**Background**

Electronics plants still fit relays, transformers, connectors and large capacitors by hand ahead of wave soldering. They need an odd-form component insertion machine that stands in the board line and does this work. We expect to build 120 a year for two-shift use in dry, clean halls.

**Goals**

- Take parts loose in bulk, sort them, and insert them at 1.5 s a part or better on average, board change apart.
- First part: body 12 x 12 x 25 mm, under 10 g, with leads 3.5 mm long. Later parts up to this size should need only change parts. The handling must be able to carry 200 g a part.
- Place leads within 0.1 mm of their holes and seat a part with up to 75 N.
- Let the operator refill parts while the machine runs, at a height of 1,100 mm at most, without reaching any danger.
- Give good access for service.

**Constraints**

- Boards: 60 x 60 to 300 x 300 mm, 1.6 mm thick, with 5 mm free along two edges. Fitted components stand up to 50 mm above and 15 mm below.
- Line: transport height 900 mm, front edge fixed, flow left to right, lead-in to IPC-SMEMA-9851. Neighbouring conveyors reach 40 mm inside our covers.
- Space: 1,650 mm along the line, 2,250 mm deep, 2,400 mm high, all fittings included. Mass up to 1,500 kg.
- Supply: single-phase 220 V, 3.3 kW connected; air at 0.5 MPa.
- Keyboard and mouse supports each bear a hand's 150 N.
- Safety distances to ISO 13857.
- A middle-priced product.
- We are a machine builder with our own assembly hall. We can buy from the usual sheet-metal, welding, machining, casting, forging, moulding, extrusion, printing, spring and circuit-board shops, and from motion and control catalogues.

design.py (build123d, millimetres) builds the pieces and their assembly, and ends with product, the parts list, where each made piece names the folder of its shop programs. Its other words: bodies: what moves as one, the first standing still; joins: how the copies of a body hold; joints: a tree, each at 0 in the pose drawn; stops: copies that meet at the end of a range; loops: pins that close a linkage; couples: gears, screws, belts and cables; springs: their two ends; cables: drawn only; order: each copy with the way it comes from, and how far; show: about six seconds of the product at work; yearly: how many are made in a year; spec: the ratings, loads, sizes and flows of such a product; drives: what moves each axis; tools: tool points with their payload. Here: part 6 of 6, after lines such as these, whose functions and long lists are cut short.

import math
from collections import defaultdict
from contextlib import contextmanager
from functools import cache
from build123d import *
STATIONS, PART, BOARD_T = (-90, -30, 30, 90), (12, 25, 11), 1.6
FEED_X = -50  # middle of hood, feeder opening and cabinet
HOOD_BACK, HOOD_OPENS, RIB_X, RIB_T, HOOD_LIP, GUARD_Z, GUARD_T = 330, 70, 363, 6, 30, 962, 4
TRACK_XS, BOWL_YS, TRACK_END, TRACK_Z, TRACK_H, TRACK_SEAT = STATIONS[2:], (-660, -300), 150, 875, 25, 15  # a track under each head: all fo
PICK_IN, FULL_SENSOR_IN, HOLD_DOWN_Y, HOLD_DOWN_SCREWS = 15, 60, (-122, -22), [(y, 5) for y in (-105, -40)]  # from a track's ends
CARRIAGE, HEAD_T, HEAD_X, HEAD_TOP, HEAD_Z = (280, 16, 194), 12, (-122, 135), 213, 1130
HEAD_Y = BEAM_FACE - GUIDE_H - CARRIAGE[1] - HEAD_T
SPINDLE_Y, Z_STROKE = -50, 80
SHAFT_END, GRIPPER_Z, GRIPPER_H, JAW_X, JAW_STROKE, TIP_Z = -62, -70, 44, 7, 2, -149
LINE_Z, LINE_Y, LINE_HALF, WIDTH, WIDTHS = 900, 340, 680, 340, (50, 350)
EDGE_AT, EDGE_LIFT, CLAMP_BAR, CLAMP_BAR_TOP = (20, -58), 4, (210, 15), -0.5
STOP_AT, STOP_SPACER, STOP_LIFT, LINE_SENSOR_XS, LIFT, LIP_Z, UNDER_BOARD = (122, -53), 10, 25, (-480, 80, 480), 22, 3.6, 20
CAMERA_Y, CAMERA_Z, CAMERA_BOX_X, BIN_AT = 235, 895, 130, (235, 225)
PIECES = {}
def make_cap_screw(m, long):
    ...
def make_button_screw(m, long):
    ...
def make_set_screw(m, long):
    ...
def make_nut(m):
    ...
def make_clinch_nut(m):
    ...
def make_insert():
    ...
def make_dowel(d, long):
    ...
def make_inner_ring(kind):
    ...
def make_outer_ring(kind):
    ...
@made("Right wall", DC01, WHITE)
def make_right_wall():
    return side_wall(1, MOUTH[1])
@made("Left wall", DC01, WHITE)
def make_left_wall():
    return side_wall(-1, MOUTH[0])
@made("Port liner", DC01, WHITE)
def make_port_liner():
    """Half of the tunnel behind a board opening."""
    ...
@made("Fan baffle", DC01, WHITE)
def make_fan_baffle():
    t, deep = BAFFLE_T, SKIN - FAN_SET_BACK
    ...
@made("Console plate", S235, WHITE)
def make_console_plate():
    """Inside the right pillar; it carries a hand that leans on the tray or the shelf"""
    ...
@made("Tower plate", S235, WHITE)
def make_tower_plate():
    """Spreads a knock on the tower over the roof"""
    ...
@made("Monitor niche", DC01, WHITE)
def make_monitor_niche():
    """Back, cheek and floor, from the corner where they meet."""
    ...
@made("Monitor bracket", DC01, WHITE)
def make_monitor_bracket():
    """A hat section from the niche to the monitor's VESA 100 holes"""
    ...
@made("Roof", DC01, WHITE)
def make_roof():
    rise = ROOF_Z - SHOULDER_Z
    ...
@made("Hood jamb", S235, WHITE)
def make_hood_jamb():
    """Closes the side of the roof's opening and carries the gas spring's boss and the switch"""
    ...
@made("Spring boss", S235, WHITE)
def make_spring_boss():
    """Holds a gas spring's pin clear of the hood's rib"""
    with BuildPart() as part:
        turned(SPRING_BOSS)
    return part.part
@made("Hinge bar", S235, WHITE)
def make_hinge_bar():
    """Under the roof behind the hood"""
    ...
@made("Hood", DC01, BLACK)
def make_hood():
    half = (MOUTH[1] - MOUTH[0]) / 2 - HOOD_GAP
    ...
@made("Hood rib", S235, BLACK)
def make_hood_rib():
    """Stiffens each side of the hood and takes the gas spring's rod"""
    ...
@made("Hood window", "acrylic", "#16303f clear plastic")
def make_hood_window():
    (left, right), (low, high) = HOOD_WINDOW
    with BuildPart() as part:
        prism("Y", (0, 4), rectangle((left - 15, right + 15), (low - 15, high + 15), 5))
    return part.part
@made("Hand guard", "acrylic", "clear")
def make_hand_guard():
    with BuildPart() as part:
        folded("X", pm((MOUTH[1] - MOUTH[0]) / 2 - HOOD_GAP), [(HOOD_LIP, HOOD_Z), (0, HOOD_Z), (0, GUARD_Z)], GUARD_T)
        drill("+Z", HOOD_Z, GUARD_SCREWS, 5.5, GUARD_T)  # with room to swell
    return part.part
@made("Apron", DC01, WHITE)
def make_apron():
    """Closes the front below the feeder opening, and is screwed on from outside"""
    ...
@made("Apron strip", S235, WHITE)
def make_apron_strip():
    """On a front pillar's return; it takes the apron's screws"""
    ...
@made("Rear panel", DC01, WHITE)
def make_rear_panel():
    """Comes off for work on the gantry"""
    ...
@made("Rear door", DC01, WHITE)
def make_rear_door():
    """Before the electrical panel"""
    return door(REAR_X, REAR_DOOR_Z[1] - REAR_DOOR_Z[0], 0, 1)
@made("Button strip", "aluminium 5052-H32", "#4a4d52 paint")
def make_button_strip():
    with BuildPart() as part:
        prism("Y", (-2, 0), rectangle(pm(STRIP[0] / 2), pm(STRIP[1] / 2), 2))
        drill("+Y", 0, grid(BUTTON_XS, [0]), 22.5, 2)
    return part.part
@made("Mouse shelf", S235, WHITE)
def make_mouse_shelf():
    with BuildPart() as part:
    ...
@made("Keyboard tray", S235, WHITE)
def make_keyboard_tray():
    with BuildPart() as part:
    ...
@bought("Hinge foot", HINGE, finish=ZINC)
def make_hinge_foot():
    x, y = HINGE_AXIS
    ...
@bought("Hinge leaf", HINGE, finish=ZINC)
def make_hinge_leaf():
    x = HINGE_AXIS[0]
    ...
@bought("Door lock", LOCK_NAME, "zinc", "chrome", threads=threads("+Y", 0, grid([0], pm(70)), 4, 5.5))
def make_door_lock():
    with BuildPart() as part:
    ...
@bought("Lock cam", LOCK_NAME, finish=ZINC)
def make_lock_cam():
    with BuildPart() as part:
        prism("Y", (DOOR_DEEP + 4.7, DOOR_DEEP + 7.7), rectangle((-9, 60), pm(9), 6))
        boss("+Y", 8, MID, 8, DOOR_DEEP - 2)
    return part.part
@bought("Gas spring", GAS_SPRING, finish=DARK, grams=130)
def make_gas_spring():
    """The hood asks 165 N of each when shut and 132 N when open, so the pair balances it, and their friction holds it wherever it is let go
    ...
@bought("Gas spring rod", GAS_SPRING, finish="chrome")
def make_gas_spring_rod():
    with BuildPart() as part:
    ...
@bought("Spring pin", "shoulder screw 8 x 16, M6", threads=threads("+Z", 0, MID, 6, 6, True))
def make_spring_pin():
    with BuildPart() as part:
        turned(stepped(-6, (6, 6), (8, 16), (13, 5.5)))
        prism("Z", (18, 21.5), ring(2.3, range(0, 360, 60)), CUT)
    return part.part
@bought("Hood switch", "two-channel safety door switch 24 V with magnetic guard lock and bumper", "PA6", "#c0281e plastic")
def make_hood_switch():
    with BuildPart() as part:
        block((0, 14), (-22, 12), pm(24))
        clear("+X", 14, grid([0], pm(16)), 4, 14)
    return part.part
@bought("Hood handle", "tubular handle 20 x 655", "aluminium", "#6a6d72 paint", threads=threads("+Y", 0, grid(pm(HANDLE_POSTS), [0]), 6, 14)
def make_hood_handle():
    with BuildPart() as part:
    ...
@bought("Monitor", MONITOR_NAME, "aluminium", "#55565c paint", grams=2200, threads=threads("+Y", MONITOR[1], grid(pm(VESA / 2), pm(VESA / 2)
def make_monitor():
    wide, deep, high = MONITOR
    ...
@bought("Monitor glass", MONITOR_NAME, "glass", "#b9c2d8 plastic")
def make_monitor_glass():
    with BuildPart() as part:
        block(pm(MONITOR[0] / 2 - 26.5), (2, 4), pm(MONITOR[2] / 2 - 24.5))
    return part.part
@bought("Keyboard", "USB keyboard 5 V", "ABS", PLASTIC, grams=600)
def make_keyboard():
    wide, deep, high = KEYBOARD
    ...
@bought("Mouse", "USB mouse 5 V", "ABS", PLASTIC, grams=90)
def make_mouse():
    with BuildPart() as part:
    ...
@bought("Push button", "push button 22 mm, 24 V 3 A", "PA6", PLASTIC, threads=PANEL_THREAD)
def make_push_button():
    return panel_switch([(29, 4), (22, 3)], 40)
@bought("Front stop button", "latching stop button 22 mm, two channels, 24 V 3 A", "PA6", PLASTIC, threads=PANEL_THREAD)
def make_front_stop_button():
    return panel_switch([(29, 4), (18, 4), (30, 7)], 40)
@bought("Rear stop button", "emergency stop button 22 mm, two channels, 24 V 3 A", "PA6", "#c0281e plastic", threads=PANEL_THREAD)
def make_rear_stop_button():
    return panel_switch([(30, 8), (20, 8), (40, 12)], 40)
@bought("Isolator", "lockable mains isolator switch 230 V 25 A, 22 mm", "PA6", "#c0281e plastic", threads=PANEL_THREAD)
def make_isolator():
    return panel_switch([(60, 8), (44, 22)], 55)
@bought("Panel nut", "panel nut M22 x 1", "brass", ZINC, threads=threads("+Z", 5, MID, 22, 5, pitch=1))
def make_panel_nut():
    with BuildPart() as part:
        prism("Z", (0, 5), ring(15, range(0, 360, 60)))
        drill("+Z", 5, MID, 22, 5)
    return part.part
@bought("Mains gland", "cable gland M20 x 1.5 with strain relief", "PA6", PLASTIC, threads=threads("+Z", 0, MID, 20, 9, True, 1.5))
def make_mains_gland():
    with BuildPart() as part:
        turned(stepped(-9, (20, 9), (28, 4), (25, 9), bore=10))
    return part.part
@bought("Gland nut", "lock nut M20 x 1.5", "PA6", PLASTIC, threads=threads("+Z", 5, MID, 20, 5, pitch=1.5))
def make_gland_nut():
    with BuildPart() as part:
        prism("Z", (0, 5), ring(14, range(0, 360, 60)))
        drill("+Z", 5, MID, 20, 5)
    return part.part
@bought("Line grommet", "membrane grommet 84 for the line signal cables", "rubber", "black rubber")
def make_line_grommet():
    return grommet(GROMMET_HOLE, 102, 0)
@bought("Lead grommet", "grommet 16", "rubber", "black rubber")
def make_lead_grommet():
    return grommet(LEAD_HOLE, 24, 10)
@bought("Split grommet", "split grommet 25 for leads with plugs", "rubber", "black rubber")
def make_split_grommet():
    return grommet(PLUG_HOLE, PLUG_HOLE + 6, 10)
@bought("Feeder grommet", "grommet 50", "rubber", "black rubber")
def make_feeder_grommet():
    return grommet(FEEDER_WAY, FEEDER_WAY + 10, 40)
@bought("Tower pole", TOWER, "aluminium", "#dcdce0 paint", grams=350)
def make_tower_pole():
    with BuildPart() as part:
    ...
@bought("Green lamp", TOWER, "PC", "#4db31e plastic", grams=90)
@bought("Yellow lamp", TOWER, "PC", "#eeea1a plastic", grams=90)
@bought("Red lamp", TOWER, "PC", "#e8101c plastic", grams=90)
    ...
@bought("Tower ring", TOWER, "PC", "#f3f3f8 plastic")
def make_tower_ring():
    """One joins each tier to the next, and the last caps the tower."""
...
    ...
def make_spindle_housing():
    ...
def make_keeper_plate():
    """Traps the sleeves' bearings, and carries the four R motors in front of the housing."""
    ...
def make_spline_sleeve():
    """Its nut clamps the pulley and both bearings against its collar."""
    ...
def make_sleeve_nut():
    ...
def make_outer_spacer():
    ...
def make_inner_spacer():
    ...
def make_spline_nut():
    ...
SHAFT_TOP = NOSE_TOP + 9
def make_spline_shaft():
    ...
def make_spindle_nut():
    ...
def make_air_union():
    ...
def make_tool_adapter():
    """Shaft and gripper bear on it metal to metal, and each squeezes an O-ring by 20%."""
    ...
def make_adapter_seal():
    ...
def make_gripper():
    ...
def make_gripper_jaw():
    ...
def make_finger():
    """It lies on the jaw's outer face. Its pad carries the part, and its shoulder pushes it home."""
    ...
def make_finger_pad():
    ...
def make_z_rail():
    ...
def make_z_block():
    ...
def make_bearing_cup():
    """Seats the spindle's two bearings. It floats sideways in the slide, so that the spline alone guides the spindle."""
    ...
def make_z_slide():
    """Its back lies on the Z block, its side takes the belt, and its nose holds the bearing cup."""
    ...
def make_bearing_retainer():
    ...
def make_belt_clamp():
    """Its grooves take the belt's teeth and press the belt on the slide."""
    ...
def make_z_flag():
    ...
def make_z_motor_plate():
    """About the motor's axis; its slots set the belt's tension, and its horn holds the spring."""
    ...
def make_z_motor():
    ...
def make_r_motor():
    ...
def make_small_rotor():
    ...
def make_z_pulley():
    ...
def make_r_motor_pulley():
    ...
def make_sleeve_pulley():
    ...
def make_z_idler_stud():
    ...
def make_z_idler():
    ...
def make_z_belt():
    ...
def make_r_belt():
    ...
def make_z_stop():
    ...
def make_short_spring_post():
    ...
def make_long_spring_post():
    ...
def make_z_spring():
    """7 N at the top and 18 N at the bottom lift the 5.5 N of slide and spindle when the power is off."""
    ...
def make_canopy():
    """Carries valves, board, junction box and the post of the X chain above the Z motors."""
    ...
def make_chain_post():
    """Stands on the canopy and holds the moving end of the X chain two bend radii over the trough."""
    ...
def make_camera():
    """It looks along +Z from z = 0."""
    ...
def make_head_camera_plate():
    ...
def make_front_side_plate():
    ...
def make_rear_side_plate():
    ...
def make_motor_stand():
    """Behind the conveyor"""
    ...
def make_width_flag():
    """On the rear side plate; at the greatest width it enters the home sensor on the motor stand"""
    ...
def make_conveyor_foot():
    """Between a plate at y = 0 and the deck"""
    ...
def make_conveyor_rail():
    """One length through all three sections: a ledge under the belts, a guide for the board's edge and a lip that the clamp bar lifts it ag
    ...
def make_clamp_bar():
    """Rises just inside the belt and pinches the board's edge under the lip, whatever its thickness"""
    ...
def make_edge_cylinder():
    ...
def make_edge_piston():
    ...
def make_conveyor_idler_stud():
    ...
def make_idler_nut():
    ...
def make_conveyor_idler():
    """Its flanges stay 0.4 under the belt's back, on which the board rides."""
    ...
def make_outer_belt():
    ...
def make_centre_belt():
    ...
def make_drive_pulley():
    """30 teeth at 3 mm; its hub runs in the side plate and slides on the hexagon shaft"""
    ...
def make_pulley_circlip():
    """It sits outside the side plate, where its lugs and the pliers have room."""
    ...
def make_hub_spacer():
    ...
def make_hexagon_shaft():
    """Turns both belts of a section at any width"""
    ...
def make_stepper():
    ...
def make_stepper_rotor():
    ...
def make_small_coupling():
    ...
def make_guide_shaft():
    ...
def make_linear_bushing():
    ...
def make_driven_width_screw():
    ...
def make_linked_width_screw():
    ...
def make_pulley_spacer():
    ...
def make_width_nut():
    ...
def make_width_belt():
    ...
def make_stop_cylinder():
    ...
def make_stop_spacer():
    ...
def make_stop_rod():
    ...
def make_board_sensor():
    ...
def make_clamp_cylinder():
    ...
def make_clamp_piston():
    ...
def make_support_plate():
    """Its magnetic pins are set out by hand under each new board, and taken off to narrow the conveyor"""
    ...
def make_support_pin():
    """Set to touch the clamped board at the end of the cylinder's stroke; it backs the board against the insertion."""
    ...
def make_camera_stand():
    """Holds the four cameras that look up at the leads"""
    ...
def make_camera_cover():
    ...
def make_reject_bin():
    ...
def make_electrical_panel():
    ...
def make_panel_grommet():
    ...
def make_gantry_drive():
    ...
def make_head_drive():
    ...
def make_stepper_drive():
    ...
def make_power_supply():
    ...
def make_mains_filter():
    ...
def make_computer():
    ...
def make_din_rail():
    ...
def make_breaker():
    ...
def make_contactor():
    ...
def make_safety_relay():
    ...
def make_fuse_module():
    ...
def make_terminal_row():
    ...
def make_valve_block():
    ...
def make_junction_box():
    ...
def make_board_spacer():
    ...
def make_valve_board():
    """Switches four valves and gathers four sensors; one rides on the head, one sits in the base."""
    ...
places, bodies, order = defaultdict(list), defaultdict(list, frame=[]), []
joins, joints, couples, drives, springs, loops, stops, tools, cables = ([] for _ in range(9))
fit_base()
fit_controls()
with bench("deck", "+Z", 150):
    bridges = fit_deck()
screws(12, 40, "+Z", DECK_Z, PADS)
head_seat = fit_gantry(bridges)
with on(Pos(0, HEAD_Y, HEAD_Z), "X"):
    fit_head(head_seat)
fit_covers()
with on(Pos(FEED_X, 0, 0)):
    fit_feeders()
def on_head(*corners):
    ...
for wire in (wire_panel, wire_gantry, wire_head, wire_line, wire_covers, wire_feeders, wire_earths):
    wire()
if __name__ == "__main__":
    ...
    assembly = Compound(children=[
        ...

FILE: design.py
        *[at * make_bowl_base() for at in places["Bowl base"]],  # Bowl base

        *[at * make_track_stand() for at in places["Track stand"]],  # Track stand
        *[at * make_bowl_drive() for at in places["Left bowl drive"]],  # Left bowl drive
        *[at * make_bowl_drive() for at in places["Right bowl drive"]],  # Right bowl drive
        *[at * make_long_vibrator() for at in places["Long vibrator"]],  # Long vibrator
        *[at * make_short_vibrator() for at in places["Short vibrator"]],  # Short vibrator
        *[at * make_feeder_controller() for at in places["Feeder controller"]],  # Feeder controller
        *[at * make_left_bowl_wall() for at in places["Left bowl wall"]],  # Left bowl wall
        *[at * make_right_bowl_wall() for at in places["Right bowl wall"]],  # Right bowl wall
        *[at * make_bowl_floor() for at in places["Bowl floor"]],  # Bowl floor
        *[at * make_left_bowl_ledge() for at in places["Left bowl ledge"]],  # Left bowl ledge
        *[at * make_right_bowl_ledge() for at in places["Right bowl ledge"]],  # Right bowl ledge
        *[at * make_left_bowl_selector() for at in places["Left bowl selector"]],  # Left bowl selector
        *[at * make_right_bowl_selector() for at in places["Right bowl selector"]],  # Right bowl selector
        *[at * make_long_track() for at in places["Long track"]],  # Long track
        *[at * make_short_track() for at in places["Short track"]],  # Short track
        *[at * make_hold_down() for at in places["Hold-down"]],  # Hold-down
        *[at * make_part_sensor() for at in places["Part sensor"]],  # Part sensor
        *[at * make_feeder_box() for at in places["Feeder box"]],  # Feeder box
        *[at * make_feeder_plug() for at in places["Feeder plug"]],  # Feeder plug
        *[at * make_y_rail() for at in places["Y rail"]],  # Y rail
        *[at * make_x_rail() for at in places["X rail"]],  # X rail
        *[at * make_guide_block() for at in places["Guide block"]],  # Guide block
        *[at * make_gantry_motor() for at in places["Gantry motor"]],  # Gantry motor
        *[at * make_gantry_rotor() for at in places["Gantry rotor"]],  # Gantry rotor
        *[at * make_screw_coupling() for at in places["Screw coupling"]],  # Screw coupling
        *[at * make_y_ball_screw() for at in places["Y ball screw"]],  # Y ball screw
        *[at * make_x_ball_screw() for at in places["X ball screw"]],  # X ball screw
        *[at * make_ball_nut() for at in places["Ball nut"]],  # Ball nut
        *[at * make_screw_lock_nut() for at in places["Screw lock nut"]],  # Screw lock nut
        *[at * make_screw_buffer() for at in places["Screw buffer"]],  # Screw buffer
        *[at * make_screw_circlip() for at in places["Screw circlip"]],  # Screw circlip
        *[at * make_motor_bracket() for at in places["Motor bracket"]],  # Motor bracket
        *[at * make_bearing_keeper() for at in places["Bearing keeper"]],  # Bearing keeper
        *[at * make_end_block() for at in places["End block"]],  # End block
        *[at * make_x_nut_block() for at in places["X nut block"]],  # X nut block
        *[at * make_y_nut_block() for at in places["Y nut block"]],  # Y nut block
        *[at * make_saddle() for at in places["Saddle"]],  # Saddle
        *[at * make_beam() for at in places["Beam"]],  # Beam
        *[at * make_slot_sensor() for at in places["Slot sensor"]],  # Slot sensor
        *[at * make_y_flag() for at in places["Y flag"]],  # Y flag
        *[at * make_x_flag() for at in places["X flag"]],  # X flag
        *[at * make_y_chain_trough() for at in places["Y chain trough"]],  # Y chain trough
        *[at * make_x_chain_trough() for at in places["X chain trough"]],  # X chain trough
        *[at * make_chain_bracket() for at in places["Chain bracket"]],  # Chain bracket
        *[at * make_chain_end() for at in places["Chain end"]],  # Chain end
        *[at * make_carriage_plate() for at in places["Carriage plate"]],  # Carriage plate
        *[at * make_head_plate() for at in places["Head plate"]],  # Head plate
        *[at * make_spindle_housing() for at in places["Spindle housing"]],  # Spindle housing
        *[at * make_keeper_plate() for at in places["Keeper plate"]],  # Keeper plate
        *[at * make_spline_sleeve() for at in places["Spline sleeve"]],  # Spline sleeve
        *[at * make_sleeve_nut() for at in places["Sleeve nut"]],  # Sleeve nut
        *[at * make_outer_spacer() for at in places["Outer spacer"]],  # Outer spacer
        *[at * make_inner_spacer() for at in places["Inner spacer"]],  # Inner spacer
        *[at * make_spline_nut() for at in places["Spline nut"]],  # Spline nut
        *[at * make_spline_shaft() for at in places["Spline shaft"]],  # Spline shaft
        *[at * make_spindle_nut() for at in places["Spindle nut"]],  # Spindle nut
        *[at * make_air_union() for at in places["Air union"]],  # Air union
        *[at * make_tool_adapter() for at in places["Tool adapter"]],  # Tool adapter
        *[at * make_adapter_seal() for at in places["Adapter seal"]],  # Adapter seal
        *[at * make_gripper() for at in places["Gripper"]],  # Gripper
        *[at * make_gripper_jaw() for at in places["Gripper jaw"]],  # Gripper jaw
        *[at * make_finger() for at in places["Finger"]],  # Finger
        *[at * make_finger_pad() for at in places["Finger pad"]],  # Finger pad
        *[at * make_z_rail() for at in places["Z rail"]],  # Z rail
        *[at * make_z_block() for at in places["Z block"]],  # Z block
        *[at * make_bearing_cup() for at in places["Bearing cup"]],  # Bearing cup
        *[at * make_z_slide() for at in places["Z slide"]],  # Z slide
        *[at * make_bearing_retainer() for at in places["Bearing retainer"]],  # Bearing retainer
        *[at * make_belt_clamp() for at in places["Belt clamp"]],  # Belt clamp
        *[at * make_z_flag() for at in places["Z flag"]],  # Z flag
        *[at * make_z_motor_plate() for at in places["Z motor plate"]],  # Z motor plate
        *[at * make_z_motor() for at in places["Z motor"]],  # Z motor
        *[at * make_r_motor() for at in places["R motor"]],  # R motor
        *[at * make_small_rotor() for at in places["R rotor"]],  # R rotor
        *[at * make_small_rotor() for at in places["Z rotor"]],  # Z rotor
        *[at * make_z_pulley() for at in places["Z pulley"]],  # Z pulley
        *[at * make_r_motor_pulley() for at in places["R motor pulley"]],  # R motor pulley
        *[at * make_sleeve_pulley() for at in places["Sleeve pulley"]],  # Sleeve pulley
        *[at * make_z_idler_stud() for at in places["Z idler stud"]],  # Z idler stud
        *[at * make_z_idler() for at in places["Z idler"]],  # Z idler
        *[at * make_z_belt() for at in places["Z belt"]],  # Z belt
        *[at * make_r_belt() for at in places["R belt"]],  # R belt
        *[at * make_z_stop() for at in places["Z stop"]],  # Z stop
        *[at * make_short_spring_post() for at in places["Short spring post"]],  # Short spring post
        *[at * make_long_spring_post() for at in places["Long spring post"]],  # Long spring post
        *[at * make_z_spring() for at in places["Z spring"]],  # Z spring
        *[at * make_canopy() for at in places["Canopy"]],  # Canopy
        *[at * make_chain_post() for at in places["Chain post"]],  # Chain post
        *[at * make_camera() for at in places["Camera"]],  # Camera
        *[at * make_head_camera_plate() for at in places["Head camera plate"]],  # Head camera plate
        *[at * make_front_side_plate() for at in places["Front side plate"]],  # Front side plate
        *[at * make_rear_side_plate() for at in places["Rear side plate"]],  # Rear side plate
        *[at * make_motor_stand() for at in places["Motor stand"]],  # Motor stand
        *[at * make_width_flag() for at in places["Width flag"]],  # Width flag
        *[at * make_conveyor_foot() for at in places["Conveyor foot"]],  # Conveyor foot
        *[at * make_conveyor_rail() for at in places["Conveyor rail"]],  # Conveyor rail
        *[at * make_clamp_bar() for at in places["Clamp bar"]],  # Clamp bar
        *[at * make_edge_cylinder() for at in places["Edge cylinder"]],  # Edge cylinder
        *[at * make_edge_piston() for at in places["Edge piston"]],  # Edge piston
        *[at * make_conveyor_idler_stud() for at in places["Conveyor idler stud"]],  # Conveyor idler stud
        *[at * make_idler_nut() for at in places["Idler nut"]],  # Idler nut
        *[at * make_conveyor_idler() for at in places["Conveyor idler"]],  # Conveyor idler
        *[at * make_outer_belt() for at in places["Outer belt"]],  # Outer belt
        *[at * make_centre_belt() for at in places["Centre belt"]],  # Centre belt
        *[at * make_drive_pulley() for at in places["Drive pulley"]],  # Drive pulley
        *[at * make_pulley_circlip() for at in places["Pulley circlip"]],  # Pulley circlip
        *[at * make_hub_spacer() for at in places["Hub spacer"]],  # Hub spacer
        *[at * make_hexagon_shaft() for at in places["Hexagon shaft"]],  # Hexagon shaft
        *[at * make_stepper() for at in places["Stepper"]],  # Stepper
        *[at * make_stepper_rotor() for at in places["Stepper rotor"]],  # Stepper rotor
        *[at * make_small_coupling() for at in places["Small coupling"]],  # Small coupling
        *[at * make_guide_shaft() for at in places["Guide shaft"]],  # Guide shaft
        *[at * make_linear_bushing() for at in places["Linear bushing"]],  # Linear bushing
        *[at * make_driven_width_screw() for at in places["Driven width screw"]],  # Driven width screw
        *[at * make_linked_width_screw() for at in places["Linked width screw"]],  # Linked width screw
        *[at * make_pulley_spacer() for at in places["Pulley spacer"]],  # Pulley spacer
        *[at * make_width_nut() for at in places["Width nut"]],  # Width nut
        *[at * make_width_belt() for at in places["Width belt"]],  # Width belt
        *[at * make_stop_cylinder() for at in places["Stop cylinder"]],  # Stop cylinder
        *[at * make_stop_spacer() for at in places["Stop spacer"]],  # Stop spacer
        *[at * make_stop_rod() for at in places["Stop rod"]],  # Stop rod
        *[at * make_board_sensor() for at in places["Board sensor"]],  # Board sensor
        *[at * make_clamp_cylinder() for at in places["Clamp cylinder"]],  # Clamp cylinder
        *[at * make_clamp_piston() for at in places["Clamp piston"]],  # Clamp piston
        *[at * make_support_plate() for at in places["Support plate"]],  # Support plate
        *[at * make_support_pin() for at in places["Support pin"]],  # Support pin
        *[at * make_camera_stand() for at in places["Camera stand"]],  # Camera stand
        *[at * make_camera_cover() for at in places["Camera cover"]],  # Camera cover
        *[at * make_reject_bin() for at in places["Reject bin"]],  # Reject bin
        *[at * make_electrical_panel() for at in places["Electrical panel"]],  # Electrical panel
        *[at * make_panel_grommet() for at in places["Panel grommet"]],  # Panel grommet
        *[at * make_gantry_drive() for at in places["Gantry drive"]],  # Gantry drive
        *[at * make_head_drive() for at in places["Head drive"]],  # Head drive
        *[at * make_stepper_drive() for at in places["Stepper drive"]],  # Stepper drive
        *[at * make_power_supply() for at in places["Power supply"]],  # Power supply
        *[at * make_mains_filter() for at in places["Mains filter"]],  # Mains filter
        *[at * make_computer() for at in places["Computer"]],  # Computer
        *[at * make_din_rail() for at in places["DIN rail"]],  # DIN rail
        *[at * make_breaker() for at in places["Breaker"]],  # Breaker
        *[at * make_breaker() for at in places["Drive breaker"]],  # Drive breaker
        *[at * make_breaker() for at in places["Feeder breaker"]],  # Feeder breaker
        *[at * make_contactor() for at in places["Contactor"]],  # Contactor
        *[at * make_safety_relay() for at in places["Safety relay"]],  # Safety relay
        *[at * make_fuse_module() for at in places["Fuse module"]],  # Fuse module
        *[at * make_terminal_row() for at in places["Terminal row"]],  # Terminal row
        *[at * make_valve_block() for at in places["Valve block"]],  # Valve block
        *[at * make_junction_box() for at in places["Junction box"]],  # Junction box
        *[at * make_board_spacer() for at in places["Board spacer"]],  # Board spacer
        *[at * make_valve_board() for at in places["Valve board"]],  # Valve board
        *[at * make_insert() for at in places["Insert"]],  # Insert
        *[at * make_inner_ring("688") for at in places["Bearing 688 inner"]],  # Bearing 688 inner
        *[at * make_outer_ring("688") for at in places["Bearing 688 outer"]],  # Bearing 688 outer
        *[at * make_inner_ring("6002") for at in places["Bearing 6002 inner"]],  # Bearing 6002 inner
        *[at * make_outer_ring("6002") for at in places["Bearing 6002 outer"]],  # Bearing 6002 outer
        *[at * make_inner_ring("6800") for at in places["Bearing 6800 inner"]],  # Bearing 6800 inner
        *[at * make_outer_ring("6800") for at in places["Bearing 6800 outer"]],  # Bearing 6800 outer
        *[at * make_inner_ring("6803") for at in places["Bearing 6803 inner"]],  # Bearing 6803 inner
        *[at * make_outer_ring("6803") for at in places["Bearing 6803 outer"]],  # Bearing 6803 outer
        *[at * make_inner_ring("6806") for at in places["Bearing 6806 inner"]],  # Bearing 6806 inner
        *[at * make_outer_ring("6806") for at in places["Bearing 6806 outer"]],  # Bearing 6806 outer
        *[at * make_inner_ring("7002") for at in places["Bearing 7002 inner"]],  # Bearing 7002 inner
        *[at * make_outer_ring("7002") for at in places["Bearing 7002 outer"]],  # Bearing 7002 outer
        *[at * make_button_screw(3, 8) for at in places["Button screw M3x8"]],  # Button screw M3x8
        *[at * make_button_screw(4, 6) for at in places["Button screw M4x6"]],  # Button screw M4x6
        *[at * make_button_screw(4, 8) for at in places["Button screw M4x8"]],  # Button screw M4x8
        *[at * make_button_screw(4, 10) for at in places["Button screw M4x10"]],  # Button screw M4x10
        *[at * make_button_screw(4, 12) for at in places["Button screw M4x12"]],  # Button screw M4x12
        *[at * make_button_screw(5, 8) for at in places["Button screw M5x8"]],  # Button screw M5x8
        *[at * make_button_screw(5, 10) for at in places["Button screw M5x10"]],  # Button screw M5x10
        *[at * make_button_screw(5, 12) for at in places["Button screw M5x12"]],  # Button screw M5x12
        *[at * make_button_screw(6, 10) for at in places["Button screw M6x10"]],  # Button screw M6x10
        *[at * make_button_screw(6, 12) for at in places["Button screw M6x12"]],  # Button screw M6x12
        *[at * make_button_screw(6, 16) for at in places["Button screw M6x16"]],  # Button screw M6x16
        *[at * make_cap_screw(2.5, 6) for at in places["Cap screw M2.5x6"]],  # Cap screw M2.5x6
        *[at * make_cap_screw(3, 6) for at in places["Cap screw M3x6"]],  # Cap screw M3x6
        *[at * make_cap_screw(3, 8) for at in places["Cap screw M3x8"]],  # Cap screw M3x8
        *[at * make_cap_screw(3, 10) for at in places["Cap screw M3x10"]],  # Cap screw M3x10
        *[at * make_cap_screw(3, 12) for at in places["Cap screw M3x12"]],  # Cap screw M3x12
        *[at * make_cap_screw(3, 25) for at in places["Cap screw M3x25"]],  # Cap screw M3x25
        *[at * make_cap_screw(4, 6) for at in places["Cap screw M4x6"]],  # Cap screw M4x6
        *[at * make_cap_screw(4, 8) for at in places["Cap screw M4x8"]],  # Cap screw M4x8
        *[at * make_cap_screw(4, 10) for at in places["Cap screw M4x10"]],  # Cap screw M4x10
        *[at * make_cap_screw(4, 12) for at in places["Cap screw M4x12"]],  # Cap screw M4x12
        *[at * make_cap_screw(4, 16) for at in places["Cap screw M4x16"]],  # Cap screw M4x16
        *[at * make_cap_screw(4, 20) for at in places["Cap screw M4x20"]],  # Cap screw M4x20
        *[at * make_cap_screw(4, 30) for at in places["Cap screw M4x30"]],  # Cap screw M4x30
        *[at * make_cap_screw(4, 35) for at in places["Cap screw M4x35"]],  # Cap screw M4x35
        *[at * make_cap_screw(5, 8) for at in places["Cap screw M5x8"]],  # Cap screw M5x8
        *[at * make_cap_screw(5, 10) for at in places["Cap screw M5x10"]],  # Cap screw M5x10
        *[at * make_cap_screw(5, 16) for at in places["Cap screw M5x16"]],  # Cap screw M5x16
        *[at * make_cap_screw(5, 20) for at in places["Cap screw M5x20"]],  # Cap screw M5x20
        *[at * make_cap_screw(6, 12) for at in places["Cap screw M6x12"]],  # Cap screw M6x12
        *[at * make_cap_screw(6, 16) for at in places["Cap screw M6x16"]],  # Cap screw M6x16
        *[at * make_cap_screw(6, 20) for at in places["Cap screw M6x20"]],  # Cap screw M6x20
        *[at * make_cap_screw(6, 25) for at in places["Cap screw M6x25"]],  # Cap screw M6x25
        *[at * make_cap_screw(6, 40) for at in places["Cap screw M6x40"]],  # Cap screw M6x40
        *[at * make_cap_screw(6, 80) for at in places["Cap screw M6x80"]],  # Cap screw M6x80
        *[at * make_cap_screw(8, 12) for at in places["Cap screw M8x12"]],  # Cap screw M8x12
        *[at * make_cap_screw(8, 20) for at in places["Cap screw M8x20"]],  # Cap screw M8x20
        *[at * make_cap_screw(8, 25) for at in places["Cap screw M8x25"]],  # Cap screw M8x25
        *[at * make_cap_screw(8, 30) for at in places["Cap screw M8x30"]],  # Cap screw M8x30
        *[at * make_cap_screw(12, 20) for at in places["Cap screw M12x20"]],  # Cap screw M12x20
        *[at * make_cap_screw(12, 40) for at in places["Cap screw M12x40"]],  # Cap screw M12x40
        *[at * make_cap_screw(12, 45) for at in places["Cap screw M12x45"]],  # Cap screw M12x45
        *[at * make_clinch_nut(4) for at in places["Clinch nut M4"]],  # Clinch nut M4
        *[at * make_clinch_nut(5) for at in places["Clinch nut M5"]],  # Clinch nut M5
        *[at * make_dowel(6, 20) for at in places["Dowel 6x20"]],  # Dowel 6x20
        *[at * make_dowel(6, 24) for at in places["Dowel 6x24"]],  # Dowel 6x24
        *[at * make_dowel(8, 24) for at in places["Dowel 8x24"]],  # Dowel 8x24
        *[at * make_dowel(10, 40) for at in places["Dowel 10x40"]],  # Dowel 10x40
        *[at * make_nut(16) for at in places["Nut M16"]],  # Nut M16
        *[at * make_nut(20) for at in places["Nut M20"]],  # Nut M20
        *[at * make_set_screw(3, 4) for at in places["Set screw M3x4"]],  # Set screw M3x4
        *[at * make_set_screw(4, 6) for at in places["Set screw M4x6"]],  # Set screw M4x6
    ])

HEADS = range(1, len(STATIONS) + 1)
PICK_Y = TRACK_END - PICK_IN - HEAD_Y - SPINDLE_Y
PICK_DOWN, INSERT_DOWN = (HEAD_Z + TIP_Z - PART[1] + PART[2] - level for level in (TRACK_Z + TRACK_SEAT, LINE_Z + LIP_Z))
GRIP, PINCH = JAW_X - PART[0] / 2, LIP_Z - BOARD_T - CLAMP_BAR_TOP


def each_head(*names, to):
    return {name.format(k): to for k in HEADS for name in names}


def insertion(k):
    """Head k goes to its own place on the board, seats its part and lets go."""
    return [{"move": {"X": 50 * k - 150 - STATIONS[k - 1], "Y": 40 * k, f"R{k}": (180, -90, 0, -180)[k - 1]}, "seconds": 0.2},
            {"move": {f"Z{k}": INSERT_DOWN}, "seconds": 0.15},
            {"move": {f"jaw {k}a": 0, f"jaw {k}b": 0, f"Z{k}": 0}, "seconds": 0.15}]

product = {
    "name": "Four-head odd-form insertion machine",
    "yearly": 120,
    "pieces": PIECES,
    "bodies": bodies,
    "joins": joins,
    "joints": joints,
    "stops": stops,
    "loops": loops,
    "couples": couples,
    "springs": springs,
    "drives": drives,
    "tools": tools,
    "cables": cables,
    "order": order,
    "show": [
        {"move": {"hood": HOOD_OPENS, "width": -10, "belt 1": 720, "belt 2": 720, "belt 3": 720, "board stop": STOP_LIFT}, "seconds": 1},
        {"move": {"Y": PICK_Y, "X": FEED_X, "board clamp": LIFT, "front clamp bar": PINCH, "rear clamp bar": PINCH}, "seconds": 0.6},
        {"move": each_head("Z{}", to=PICK_DOWN), "seconds": 0.3},
        {"move": each_head("jaw {}a", "jaw {}b", to=GRIP), "seconds": 0.1},
        {"move": each_head("Z{}", to=0), "seconds": 0.3},
        {"move": {"Y": CAMERA_Y - HEAD_Y - SPINDLE_Y, "X": 0, **each_head("R{}", to=90)}, "seconds": 0.5},
        *(move for k in HEADS for move in insertion(k)),
        {"move": {"Y": 0, "X": 260, "board clamp": 0, "front clamp bar": 0, "rear clamp bar": 0, "board stop": 0, **each_head("R{}", to=0)}, "seconds": 0.6},
        {"move": {"hood": 0, "X": 0, "belt 1": 1440, "belt 2": 1440, "belt 3": 1440}, "seconds": 0.8},
    ],
    "spec": {"grams": 1350000, "volts": 220, "watts": 3300,
             "loads": [{"on": "Keyboard tray-1", "newtons": 150}, {"on": "Mouse shelf-1", "newtons": 150}, {"on": "Finger-1", "newtons": 49, "way": [0, 0, 1]}],
             "flows": [{"of": "air", "bar": 5, "bore": 2.5, "in": on_head((x, SPINDLE_Y, SHAFT_TOP - 8))[0], "out": on_head((x, SPINDLE_Y, GRIPPER_Z + 4))[0]} for x in STATIONS[:1]]},
}
